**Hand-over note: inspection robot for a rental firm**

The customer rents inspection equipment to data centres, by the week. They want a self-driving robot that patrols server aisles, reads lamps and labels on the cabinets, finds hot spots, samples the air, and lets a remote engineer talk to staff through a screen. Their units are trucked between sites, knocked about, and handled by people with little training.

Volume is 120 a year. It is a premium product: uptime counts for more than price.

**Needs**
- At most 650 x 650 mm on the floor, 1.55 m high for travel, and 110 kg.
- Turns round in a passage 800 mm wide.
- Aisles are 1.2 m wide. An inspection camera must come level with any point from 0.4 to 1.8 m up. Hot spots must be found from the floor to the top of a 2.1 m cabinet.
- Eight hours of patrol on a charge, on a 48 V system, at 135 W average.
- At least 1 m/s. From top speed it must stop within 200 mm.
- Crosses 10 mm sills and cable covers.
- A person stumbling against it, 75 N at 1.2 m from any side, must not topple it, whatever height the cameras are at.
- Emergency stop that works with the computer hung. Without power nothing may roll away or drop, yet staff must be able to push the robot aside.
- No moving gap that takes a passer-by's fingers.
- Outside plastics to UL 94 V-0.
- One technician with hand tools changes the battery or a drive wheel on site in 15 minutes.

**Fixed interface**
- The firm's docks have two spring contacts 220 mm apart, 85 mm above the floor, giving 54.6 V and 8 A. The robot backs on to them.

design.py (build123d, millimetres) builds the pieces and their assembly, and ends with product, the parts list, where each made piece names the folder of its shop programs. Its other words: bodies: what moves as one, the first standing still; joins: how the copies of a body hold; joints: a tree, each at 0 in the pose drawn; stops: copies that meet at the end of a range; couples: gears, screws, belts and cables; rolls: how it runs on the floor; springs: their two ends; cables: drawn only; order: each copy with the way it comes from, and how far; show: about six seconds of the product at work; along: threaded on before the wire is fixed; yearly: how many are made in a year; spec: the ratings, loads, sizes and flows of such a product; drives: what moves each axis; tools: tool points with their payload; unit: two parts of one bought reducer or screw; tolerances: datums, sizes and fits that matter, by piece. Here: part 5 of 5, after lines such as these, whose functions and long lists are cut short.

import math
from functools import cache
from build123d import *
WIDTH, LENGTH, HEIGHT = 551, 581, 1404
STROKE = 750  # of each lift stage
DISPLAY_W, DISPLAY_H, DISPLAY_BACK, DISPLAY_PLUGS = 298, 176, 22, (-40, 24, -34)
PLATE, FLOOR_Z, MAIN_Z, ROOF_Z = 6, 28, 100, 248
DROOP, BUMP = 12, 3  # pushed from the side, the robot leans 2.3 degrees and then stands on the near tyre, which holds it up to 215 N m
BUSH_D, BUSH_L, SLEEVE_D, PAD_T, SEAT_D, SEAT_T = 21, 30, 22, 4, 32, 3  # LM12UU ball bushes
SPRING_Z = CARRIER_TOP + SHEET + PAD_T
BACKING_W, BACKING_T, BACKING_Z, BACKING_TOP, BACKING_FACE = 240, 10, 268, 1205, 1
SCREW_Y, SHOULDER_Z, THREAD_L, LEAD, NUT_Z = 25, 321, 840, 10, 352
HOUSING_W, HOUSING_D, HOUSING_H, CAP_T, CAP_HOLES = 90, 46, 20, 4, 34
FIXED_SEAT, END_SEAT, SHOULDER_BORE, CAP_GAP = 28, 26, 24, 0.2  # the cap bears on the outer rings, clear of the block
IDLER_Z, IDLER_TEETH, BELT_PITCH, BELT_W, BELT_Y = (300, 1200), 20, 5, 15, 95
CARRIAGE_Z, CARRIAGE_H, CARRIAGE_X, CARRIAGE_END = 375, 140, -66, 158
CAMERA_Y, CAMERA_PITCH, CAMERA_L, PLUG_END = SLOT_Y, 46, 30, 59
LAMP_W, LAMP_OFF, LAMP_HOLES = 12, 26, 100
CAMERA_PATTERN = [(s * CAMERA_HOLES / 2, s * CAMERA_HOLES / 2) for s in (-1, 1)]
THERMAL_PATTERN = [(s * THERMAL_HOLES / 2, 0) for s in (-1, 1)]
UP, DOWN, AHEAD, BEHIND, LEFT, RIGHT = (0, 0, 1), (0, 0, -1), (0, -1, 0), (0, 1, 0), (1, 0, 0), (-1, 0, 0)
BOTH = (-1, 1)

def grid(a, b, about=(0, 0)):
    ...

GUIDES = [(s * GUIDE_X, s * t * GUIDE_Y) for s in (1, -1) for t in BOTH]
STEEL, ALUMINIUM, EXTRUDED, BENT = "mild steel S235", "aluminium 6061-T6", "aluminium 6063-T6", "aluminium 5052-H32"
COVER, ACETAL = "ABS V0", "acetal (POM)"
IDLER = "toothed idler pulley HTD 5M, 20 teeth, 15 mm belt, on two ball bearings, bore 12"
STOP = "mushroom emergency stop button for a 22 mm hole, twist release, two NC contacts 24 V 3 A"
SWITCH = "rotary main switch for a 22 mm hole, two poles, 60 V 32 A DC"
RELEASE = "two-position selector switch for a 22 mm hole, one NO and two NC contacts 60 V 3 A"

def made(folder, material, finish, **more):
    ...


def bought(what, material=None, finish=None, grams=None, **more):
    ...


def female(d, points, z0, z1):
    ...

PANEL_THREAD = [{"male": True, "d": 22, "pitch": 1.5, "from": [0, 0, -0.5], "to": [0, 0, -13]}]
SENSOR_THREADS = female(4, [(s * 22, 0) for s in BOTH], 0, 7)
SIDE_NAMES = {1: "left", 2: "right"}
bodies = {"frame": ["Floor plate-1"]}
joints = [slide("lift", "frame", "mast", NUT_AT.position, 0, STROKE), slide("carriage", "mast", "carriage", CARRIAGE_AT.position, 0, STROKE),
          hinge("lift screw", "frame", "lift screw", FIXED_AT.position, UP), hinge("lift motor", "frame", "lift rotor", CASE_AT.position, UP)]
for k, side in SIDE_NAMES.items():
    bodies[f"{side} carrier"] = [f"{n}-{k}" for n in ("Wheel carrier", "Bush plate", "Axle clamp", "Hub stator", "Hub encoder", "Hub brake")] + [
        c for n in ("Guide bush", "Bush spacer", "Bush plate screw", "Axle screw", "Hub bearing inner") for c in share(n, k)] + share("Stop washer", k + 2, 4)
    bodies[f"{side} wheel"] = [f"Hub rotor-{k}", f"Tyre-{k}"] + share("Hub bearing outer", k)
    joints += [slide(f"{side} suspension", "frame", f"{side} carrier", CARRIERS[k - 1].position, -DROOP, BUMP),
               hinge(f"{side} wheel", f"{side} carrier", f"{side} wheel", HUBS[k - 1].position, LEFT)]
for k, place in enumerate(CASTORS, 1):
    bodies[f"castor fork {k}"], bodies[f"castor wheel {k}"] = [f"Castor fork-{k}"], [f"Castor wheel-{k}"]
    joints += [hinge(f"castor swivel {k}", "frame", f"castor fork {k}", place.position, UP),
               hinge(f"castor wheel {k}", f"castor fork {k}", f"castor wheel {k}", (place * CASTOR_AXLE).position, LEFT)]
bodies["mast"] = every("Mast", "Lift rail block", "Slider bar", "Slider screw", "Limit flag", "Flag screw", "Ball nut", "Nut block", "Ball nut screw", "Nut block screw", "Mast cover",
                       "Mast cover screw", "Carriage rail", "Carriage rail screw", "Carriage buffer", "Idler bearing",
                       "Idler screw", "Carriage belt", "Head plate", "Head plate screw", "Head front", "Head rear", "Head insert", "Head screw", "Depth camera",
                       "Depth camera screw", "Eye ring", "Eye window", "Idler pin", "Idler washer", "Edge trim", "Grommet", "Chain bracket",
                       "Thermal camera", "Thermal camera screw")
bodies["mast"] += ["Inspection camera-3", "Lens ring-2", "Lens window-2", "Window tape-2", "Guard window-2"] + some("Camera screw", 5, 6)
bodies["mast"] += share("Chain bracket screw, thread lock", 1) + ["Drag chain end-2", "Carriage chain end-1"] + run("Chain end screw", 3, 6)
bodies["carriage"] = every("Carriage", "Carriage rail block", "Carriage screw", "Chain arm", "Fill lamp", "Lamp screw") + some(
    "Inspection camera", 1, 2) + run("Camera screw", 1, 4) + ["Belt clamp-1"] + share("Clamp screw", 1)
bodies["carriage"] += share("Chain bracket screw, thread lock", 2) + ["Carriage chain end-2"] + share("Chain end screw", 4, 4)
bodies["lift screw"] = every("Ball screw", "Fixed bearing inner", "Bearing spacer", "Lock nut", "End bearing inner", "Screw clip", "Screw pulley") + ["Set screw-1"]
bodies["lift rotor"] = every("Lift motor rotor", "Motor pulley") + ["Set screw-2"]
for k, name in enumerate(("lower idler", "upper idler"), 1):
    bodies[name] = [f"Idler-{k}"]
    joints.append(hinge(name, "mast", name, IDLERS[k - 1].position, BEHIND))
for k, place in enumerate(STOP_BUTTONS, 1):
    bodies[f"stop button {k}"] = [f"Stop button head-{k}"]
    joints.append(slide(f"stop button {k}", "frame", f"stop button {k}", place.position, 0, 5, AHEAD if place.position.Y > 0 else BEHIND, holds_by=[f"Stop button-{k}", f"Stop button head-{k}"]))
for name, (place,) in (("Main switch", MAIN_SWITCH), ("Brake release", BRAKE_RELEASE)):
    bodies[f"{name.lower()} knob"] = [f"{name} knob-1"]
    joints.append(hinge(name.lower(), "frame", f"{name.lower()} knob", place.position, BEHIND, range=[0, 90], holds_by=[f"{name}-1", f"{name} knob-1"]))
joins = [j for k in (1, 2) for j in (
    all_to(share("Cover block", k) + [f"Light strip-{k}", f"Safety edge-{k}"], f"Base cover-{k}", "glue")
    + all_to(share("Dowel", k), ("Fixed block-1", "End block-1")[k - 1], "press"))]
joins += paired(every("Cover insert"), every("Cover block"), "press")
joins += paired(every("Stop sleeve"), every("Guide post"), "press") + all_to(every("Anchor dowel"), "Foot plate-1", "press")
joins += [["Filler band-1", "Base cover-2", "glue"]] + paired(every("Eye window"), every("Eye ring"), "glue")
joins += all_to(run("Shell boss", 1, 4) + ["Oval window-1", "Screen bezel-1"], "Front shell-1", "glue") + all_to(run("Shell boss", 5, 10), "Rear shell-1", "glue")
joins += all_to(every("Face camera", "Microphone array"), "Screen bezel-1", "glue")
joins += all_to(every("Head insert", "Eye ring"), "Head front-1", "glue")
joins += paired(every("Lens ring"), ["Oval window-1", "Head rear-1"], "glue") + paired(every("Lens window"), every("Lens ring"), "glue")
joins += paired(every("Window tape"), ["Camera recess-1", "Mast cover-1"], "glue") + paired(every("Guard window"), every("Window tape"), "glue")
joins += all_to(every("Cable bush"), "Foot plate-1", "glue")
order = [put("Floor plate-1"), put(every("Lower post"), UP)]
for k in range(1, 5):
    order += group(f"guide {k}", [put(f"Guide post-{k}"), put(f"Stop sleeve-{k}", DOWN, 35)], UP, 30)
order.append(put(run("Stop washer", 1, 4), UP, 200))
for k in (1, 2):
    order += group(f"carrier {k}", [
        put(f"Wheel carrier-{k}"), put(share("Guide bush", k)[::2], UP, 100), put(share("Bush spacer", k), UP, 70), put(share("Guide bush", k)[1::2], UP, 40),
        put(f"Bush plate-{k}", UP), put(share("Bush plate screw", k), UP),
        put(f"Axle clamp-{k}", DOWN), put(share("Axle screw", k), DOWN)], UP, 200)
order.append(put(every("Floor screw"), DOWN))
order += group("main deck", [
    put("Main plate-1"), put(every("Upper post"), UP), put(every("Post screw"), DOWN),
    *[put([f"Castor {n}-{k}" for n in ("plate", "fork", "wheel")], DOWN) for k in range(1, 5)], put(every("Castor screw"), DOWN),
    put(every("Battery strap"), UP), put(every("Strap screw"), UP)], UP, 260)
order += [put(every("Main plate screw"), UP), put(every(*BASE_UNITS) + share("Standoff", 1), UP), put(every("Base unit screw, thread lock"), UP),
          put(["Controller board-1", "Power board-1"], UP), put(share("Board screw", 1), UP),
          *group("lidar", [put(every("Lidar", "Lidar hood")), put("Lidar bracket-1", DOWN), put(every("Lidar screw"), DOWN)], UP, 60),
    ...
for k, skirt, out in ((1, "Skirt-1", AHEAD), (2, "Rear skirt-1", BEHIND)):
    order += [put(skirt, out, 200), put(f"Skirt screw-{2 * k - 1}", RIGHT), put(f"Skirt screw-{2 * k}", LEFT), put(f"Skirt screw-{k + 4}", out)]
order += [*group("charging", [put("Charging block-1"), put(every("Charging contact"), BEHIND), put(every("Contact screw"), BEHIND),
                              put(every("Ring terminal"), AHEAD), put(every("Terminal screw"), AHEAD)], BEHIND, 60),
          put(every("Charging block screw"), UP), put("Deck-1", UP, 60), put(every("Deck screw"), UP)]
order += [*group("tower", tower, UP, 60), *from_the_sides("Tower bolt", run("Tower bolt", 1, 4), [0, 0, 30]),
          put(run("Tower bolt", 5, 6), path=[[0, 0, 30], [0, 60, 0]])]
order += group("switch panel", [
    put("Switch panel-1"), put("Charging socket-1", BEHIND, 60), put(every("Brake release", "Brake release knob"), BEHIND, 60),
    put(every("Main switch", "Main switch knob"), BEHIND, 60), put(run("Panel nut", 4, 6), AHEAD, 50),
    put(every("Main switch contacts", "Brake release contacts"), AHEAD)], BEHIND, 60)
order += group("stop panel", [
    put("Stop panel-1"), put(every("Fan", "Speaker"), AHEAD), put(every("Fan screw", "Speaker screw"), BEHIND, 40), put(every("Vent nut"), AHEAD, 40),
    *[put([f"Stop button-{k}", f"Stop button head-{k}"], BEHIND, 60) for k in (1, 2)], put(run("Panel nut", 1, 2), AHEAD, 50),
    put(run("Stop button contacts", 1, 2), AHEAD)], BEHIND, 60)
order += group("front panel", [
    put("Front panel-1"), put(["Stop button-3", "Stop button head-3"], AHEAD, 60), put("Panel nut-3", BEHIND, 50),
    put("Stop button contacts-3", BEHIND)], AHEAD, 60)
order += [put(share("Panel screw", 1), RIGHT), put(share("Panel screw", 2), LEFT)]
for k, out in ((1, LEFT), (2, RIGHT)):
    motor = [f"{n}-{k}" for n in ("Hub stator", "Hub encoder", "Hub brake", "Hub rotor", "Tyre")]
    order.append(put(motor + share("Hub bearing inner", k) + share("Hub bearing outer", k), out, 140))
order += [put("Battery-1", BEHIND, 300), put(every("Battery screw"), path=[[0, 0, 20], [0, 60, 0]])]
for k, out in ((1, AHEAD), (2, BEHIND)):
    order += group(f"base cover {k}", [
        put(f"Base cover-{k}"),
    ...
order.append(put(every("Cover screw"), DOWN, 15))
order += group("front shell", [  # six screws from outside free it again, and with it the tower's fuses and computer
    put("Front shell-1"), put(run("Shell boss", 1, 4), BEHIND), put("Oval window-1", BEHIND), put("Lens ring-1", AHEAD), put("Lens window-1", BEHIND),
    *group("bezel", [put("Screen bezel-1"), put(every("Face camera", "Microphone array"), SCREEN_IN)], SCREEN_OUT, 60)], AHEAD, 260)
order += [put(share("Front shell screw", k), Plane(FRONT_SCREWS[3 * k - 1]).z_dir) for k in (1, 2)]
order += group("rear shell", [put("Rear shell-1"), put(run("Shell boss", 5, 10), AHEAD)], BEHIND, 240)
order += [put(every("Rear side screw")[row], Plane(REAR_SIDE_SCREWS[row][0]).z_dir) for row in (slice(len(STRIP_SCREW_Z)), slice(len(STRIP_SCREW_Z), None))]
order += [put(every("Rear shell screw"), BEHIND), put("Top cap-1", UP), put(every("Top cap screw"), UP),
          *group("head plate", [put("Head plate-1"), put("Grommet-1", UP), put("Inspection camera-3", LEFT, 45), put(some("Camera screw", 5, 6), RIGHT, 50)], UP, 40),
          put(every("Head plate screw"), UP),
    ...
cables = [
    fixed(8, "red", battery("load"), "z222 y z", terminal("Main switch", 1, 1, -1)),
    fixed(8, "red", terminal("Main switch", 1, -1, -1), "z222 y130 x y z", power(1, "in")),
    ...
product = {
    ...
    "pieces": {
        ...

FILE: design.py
        "Idler": bought(IDLER, "aluminium", "aluminium", 35),
        "Idler bearing": bought(IDLER, "bearing steel", "ground steel", 12),
        "Idler pin": made("idler_pin", "stainless steel 303", "stainless steel"),
        "Idler washer": bought("large washer ISO7093 M6, 18 x 1.6, zinc steel", "mild steel", "zinc steel", 2.8),
        "Idler screw": bought("ISO4762 M6x55"),
        "Carriage belt": bought("timing belt HTD 5M, 5 mm pitch, 15 wide, 1900 long", "rubber", "black rubber", 110, flexible=True),
        "Belt clamp": bought("toothed belt clamp plate HTD 5M, 15 wide", "aluminium", "aluminium", 14),
        "Clamp screw": bought("ISO4762 M3x10"),
        "Belt anchor": made("belt_anchor", STEEL, "zinc steel"),
        "Anchor washer": bought("heavy washer DIN7349 M8, 21 x 4, zinc steel", "mild steel", "zinc steel", 9.1),
        "Anchor screw": bought("ISO7380 M8x20"),
        "Carriage": made("carriage", STEEL, "black paint"),
        "Carriage screw": bought("ISO4762 M3x6"),
        "Inspection camera": bought("inspection camera 12.2 MP with C-mount lens 32 x 38, PoE 2.5 W", "aluminium", "black paint", 170, threads=female(3, CAMERA_PATTERN, 0, -6)),
        "Thermal camera": bought("thermal camera -20 to 550 C with germanium lens of 95 degrees, PoE 2 W", "aluminium", "dark grey paint", 120, threads=female(3, THERMAL_PATTERN, 0, -6)),
        "Thermal camera screw": bought("ISO4762 M3x12"),
        "Camera screw": bought("ISO4762 M3x8"),
        "Fill lamp": bought("LED bar lamp with opal cover, 24 V 3 W", "aluminium", "white plastic", 55, threads=female(3, [(0, s * LAMP_HOLES / 2) for s in BOTH], 0, 8)),
        "Lamp screw": bought("ISO4762 M3x10"),
        "Equipment plate": made("equipment_plate", ALUMINIUM, "aluminium"),
        "Equipment screw": bought("ISO4762 M5x12"),
        "Screen bracket": made("screen_bracket", BENT, "aluminium"),
        "Bracket screw": bought("ISO7380 M5x10"),
        "Network camera": bought("network camera 1920 x 1080, PoE 2 W", "aluminium", "black paint", 130, threads=SENSOR_THREADS),
        "Air sampler": bought("air sampling box with fan: temperature, humidity, gas, dust and noise, 5 V 1 W, RS-485", "ABS", "grey plastic", 80, threads=SENSOR_THREADS),
        "Sensor screw": bought("ISO4762 M4x8"),
        "Front shell": made("front_shell", COVER, "white plastic"),
        "Rear shell": made("rear_shell", COVER, "white plastic"),
        "Shell boss": made("shell_boss", "ABS", "white plastic"),
        "Front shell screw": bought("ISO7380 M4x8", finish="white paint"),
        "Rear shell screw": bought("ISO7380 M4x25"),
        "Rear side screw": bought("ISO7380 M4x8", finish="white paint"),
        "Oval window": made("oval_window", "PC V0", "#12141c plastic"),
        "Lens ring": made("lens_ring", ALUMINIUM, "dark grey anodised aluminium"),
        "Lens window": bought("coated glass window 34.8 x 2", "glass", "clear", 5),
        "Screen bezel": made("screen_bezel", COVER, "black plastic"),
        "Display": bought("touchscreen 13.3 inch, 1920 x 1080, open frame, USB touch, 12 V 8 W", "aluminium", "#161a26 plastic", 1100, threads=female(4, grid(266, 110), -DISPLAY_BACK, 7 - DISPLAY_BACK)),
        "Display screw": bought("ISO4762 M4x8"),
        "Face camera": bought("face camera module 1920 x 1080, USB 5 V 1 W", "ABS", "dark grey plastic", 10),
        "Microphone array": bought("array of six microphones, USB 5 V 0.5 W", "FR4", "grey plastic", 15),
        "Switch panel": made("switch_panel", BENT, "aluminium"),
        "Stop panel": made("stop_panel", BENT, "aluminium"),
        "Front panel": made("front_panel", BENT, "aluminium"),
        "Panel screw": bought("ISO7380 M5x10"),
        "Stop button": bought(STOP, "PA6", "yellow plastic", 14, threads=PANEL_THREAD),
        "Stop button contacts": bought(STOP, "PA6", "grey plastic", 28),
        "Stop button head": bought(STOP, "PA6", "red plastic", 14),
        "Main switch": bought(SWITCH, "PA6", "black plastic", 14, threads=PANEL_THREAD),
        "Main switch knob": bought(SWITCH, "PA6", "black plastic", 8),
        "Main switch contacts": bought(SWITCH, "PA6", "grey plastic", 58),
        "Brake release": bought(RELEASE, "PA6", "black plastic", 14, threads=PANEL_THREAD),
        "Brake release knob": bought(RELEASE, "PA6", "yellow plastic", 8),
        "Brake release contacts": bought(RELEASE, "PA6", "grey plastic", 28),
        "Charging socket": bought("two-pole charging socket with cap, for a 22 mm hole, 60 V 10 A", "PA6", "black plastic", 20, threads=PANEL_THREAD),
        "Panel nut": bought("panel nut M22 x 1.5", "PA6", "grey plastic", 4, threads=[{"male": False, "d": 22, "pitch": 1.5, "from": [0, 0, 0], "to": [0, 0, 5]}]),
        "Fan": bought("axial fan 80 x 80 x 25, 24 V 1.5 W", "PBT", "black plastic", 80),
        "Fan screw": bought("ISO7380 M4x35"),
        "Speaker": bought("loudspeaker 66 x 66, 4 ohm, 5 W", "mild steel", "black paint", 140),
        "Speaker screw": bought("ISO7380 M4x16"),
        "Vent nut": bought("ISO10511 M4"),
        "Top cap": made("top_cap", COVER, "black plastic"),
        "Top cap screw": bought("ISO7380 M4x10", finish="blackened steel"),
        "Head plate": made("head_plate", STEEL, "zinc steel"),
        "Grommet": bought("push-in rubber grommet for a 30 mm hole, 30 x 24, 3 mm panel", "rubber", "black rubber", 4, flexible=True),
        "Head plate screw": bought("ISO4762 M3x10"),
        "Head front": made("head_front", "PC V0", "white paint"),
        "Head rear": made("head_rear", "PC V0", "white paint"),
        "Head insert": bought("INSERT M3x4"),
        "Head screw": bought("ISO4762 M3x6"),
        "Depth camera": bought("binocular colour and depth camera, USB 5 V 2 W", "aluminium", "black paint", 130),
        "Depth camera screw": bought("ISO4762 M3x25"),
        "Eye ring": made("eye_ring", ALUMINIUM, "black anodised aluminium"),
        "Eye window": bought("coated glass window 16.8 x 2", "glass", "clear", 1),
    },
    "bodies": bodies,
    "joins": joins,
    "joints": joints,
    "stops": [{"joint": f"{side} suspension", "at": at, "between": pair} for k, side in SIDE_NAMES.items() for at, pair in (
        (-DROOP, [f"Wheel carrier-{k}", f"Stop washer-{2 * k}"]), (BUMP, [f"Stop washer-{2 * k + 4}", f"Spring seat-{2 * k}"]))],
    "couples": [
        {"follows": "lift screw", "drive": "lift", "ratio": -360 / LEAD, "between": ["Ball screw-1", "Ball nut-1"], "unit": True},
        {"follows": "lift motor", "drive": "lift screw", "between": ["Motor pulley-1", "Screw pulley-1"], "belt": "Transfer belt-1"},
        {"follows": "lower idler", "drive": "lift", "ratio": 360 / (IDLER_TEETH * BELT_PITCH), "between": ["Idler-1", "Belt clamp-2"], "belt": "Carriage belt-1"},
        {"follows": "carriage", "drive": "lower idler", "ratio": IDLER_TEETH * BELT_PITCH / 360, "between": ["Belt clamp-1", "Idler-1"], "belt": "Carriage belt-1"},
        {"follows": "upper idler", "drive": "lower idler", "between": ["Idler-2", "Idler-1"], "belt": "Carriage belt-1"}],
    "springs": [{"copy": f"Suspension spring-{k + 1}", "from": ["frame", [x, y, ROOF_Z - SEAT_T]], "to": [f"{SIDE_NAMES[k // 2 + 1]} carrier", [x, y, SPRING_Z]]}
                for k, (x, y) in enumerate(GUIDES)],
    "rolls": {"along": list(AHEAD), "wheels": [[f"{side} wheel", f"Tyre-{k}"] for k, side in SIDE_NAMES.items()] + [
        [f"castor wheel {k}", f"Castor wheel-{k}"] for k in range(1, 5)]},
    "drives": [{"joint": f"{side} wheel", "by": [f"Hub stator-{k}", f"Hub rotor-{k}"], "rated": 6, "peak": 15, "speed": 810, "brake": True}
               for k, side in SIDE_NAMES.items()] + [
        {"joint": "lift", "by": ["Lift motor stator-1", "Lift motor rotor-1"], "rated": 300, "peak": 600, "speed": 75, "brake": True}],
    "tools": [{"on": "Carriage-1", "at": [CARRIAGE_X, CAMERA_Y, CARRIAGE_Z], "payload_kg": 1}],  # room for one more sensor
    "tolerances": {name: {"general": "ISO 2768-mK", "datums": [[0, BACKING_FACE - SCREW_Y, HOUSING_H / 2], [seat / 2, 0, HOUSING_H / 2]],
                          "features": [{"at": [seat / 2, 0, HOUSING_H / 2], "size": "H7", "position": 0.05, "ra": 0.8}]}
                   for name, seat in (("Fixed block", FIXED_SEAT), ("End block", END_SEAT))},
    "cables": cables,
    "order": order,
    "show": [{"move": {"roll": 500}, "seconds": 1.5}, {"light": True, "seconds": 0.5}, {"move": {"lift": STROKE}, "seconds": 2},
             {"move": {"lift": 0}, "seconds": 1.5}, {"move": {"roll": 0}, "seconds": 1.5}],
    "spec": {"size": [WIDTH, LENGTH, HEIGHT], "grams": 90000, "volts": 48, "watts": 135, "run_hours": 8},
}
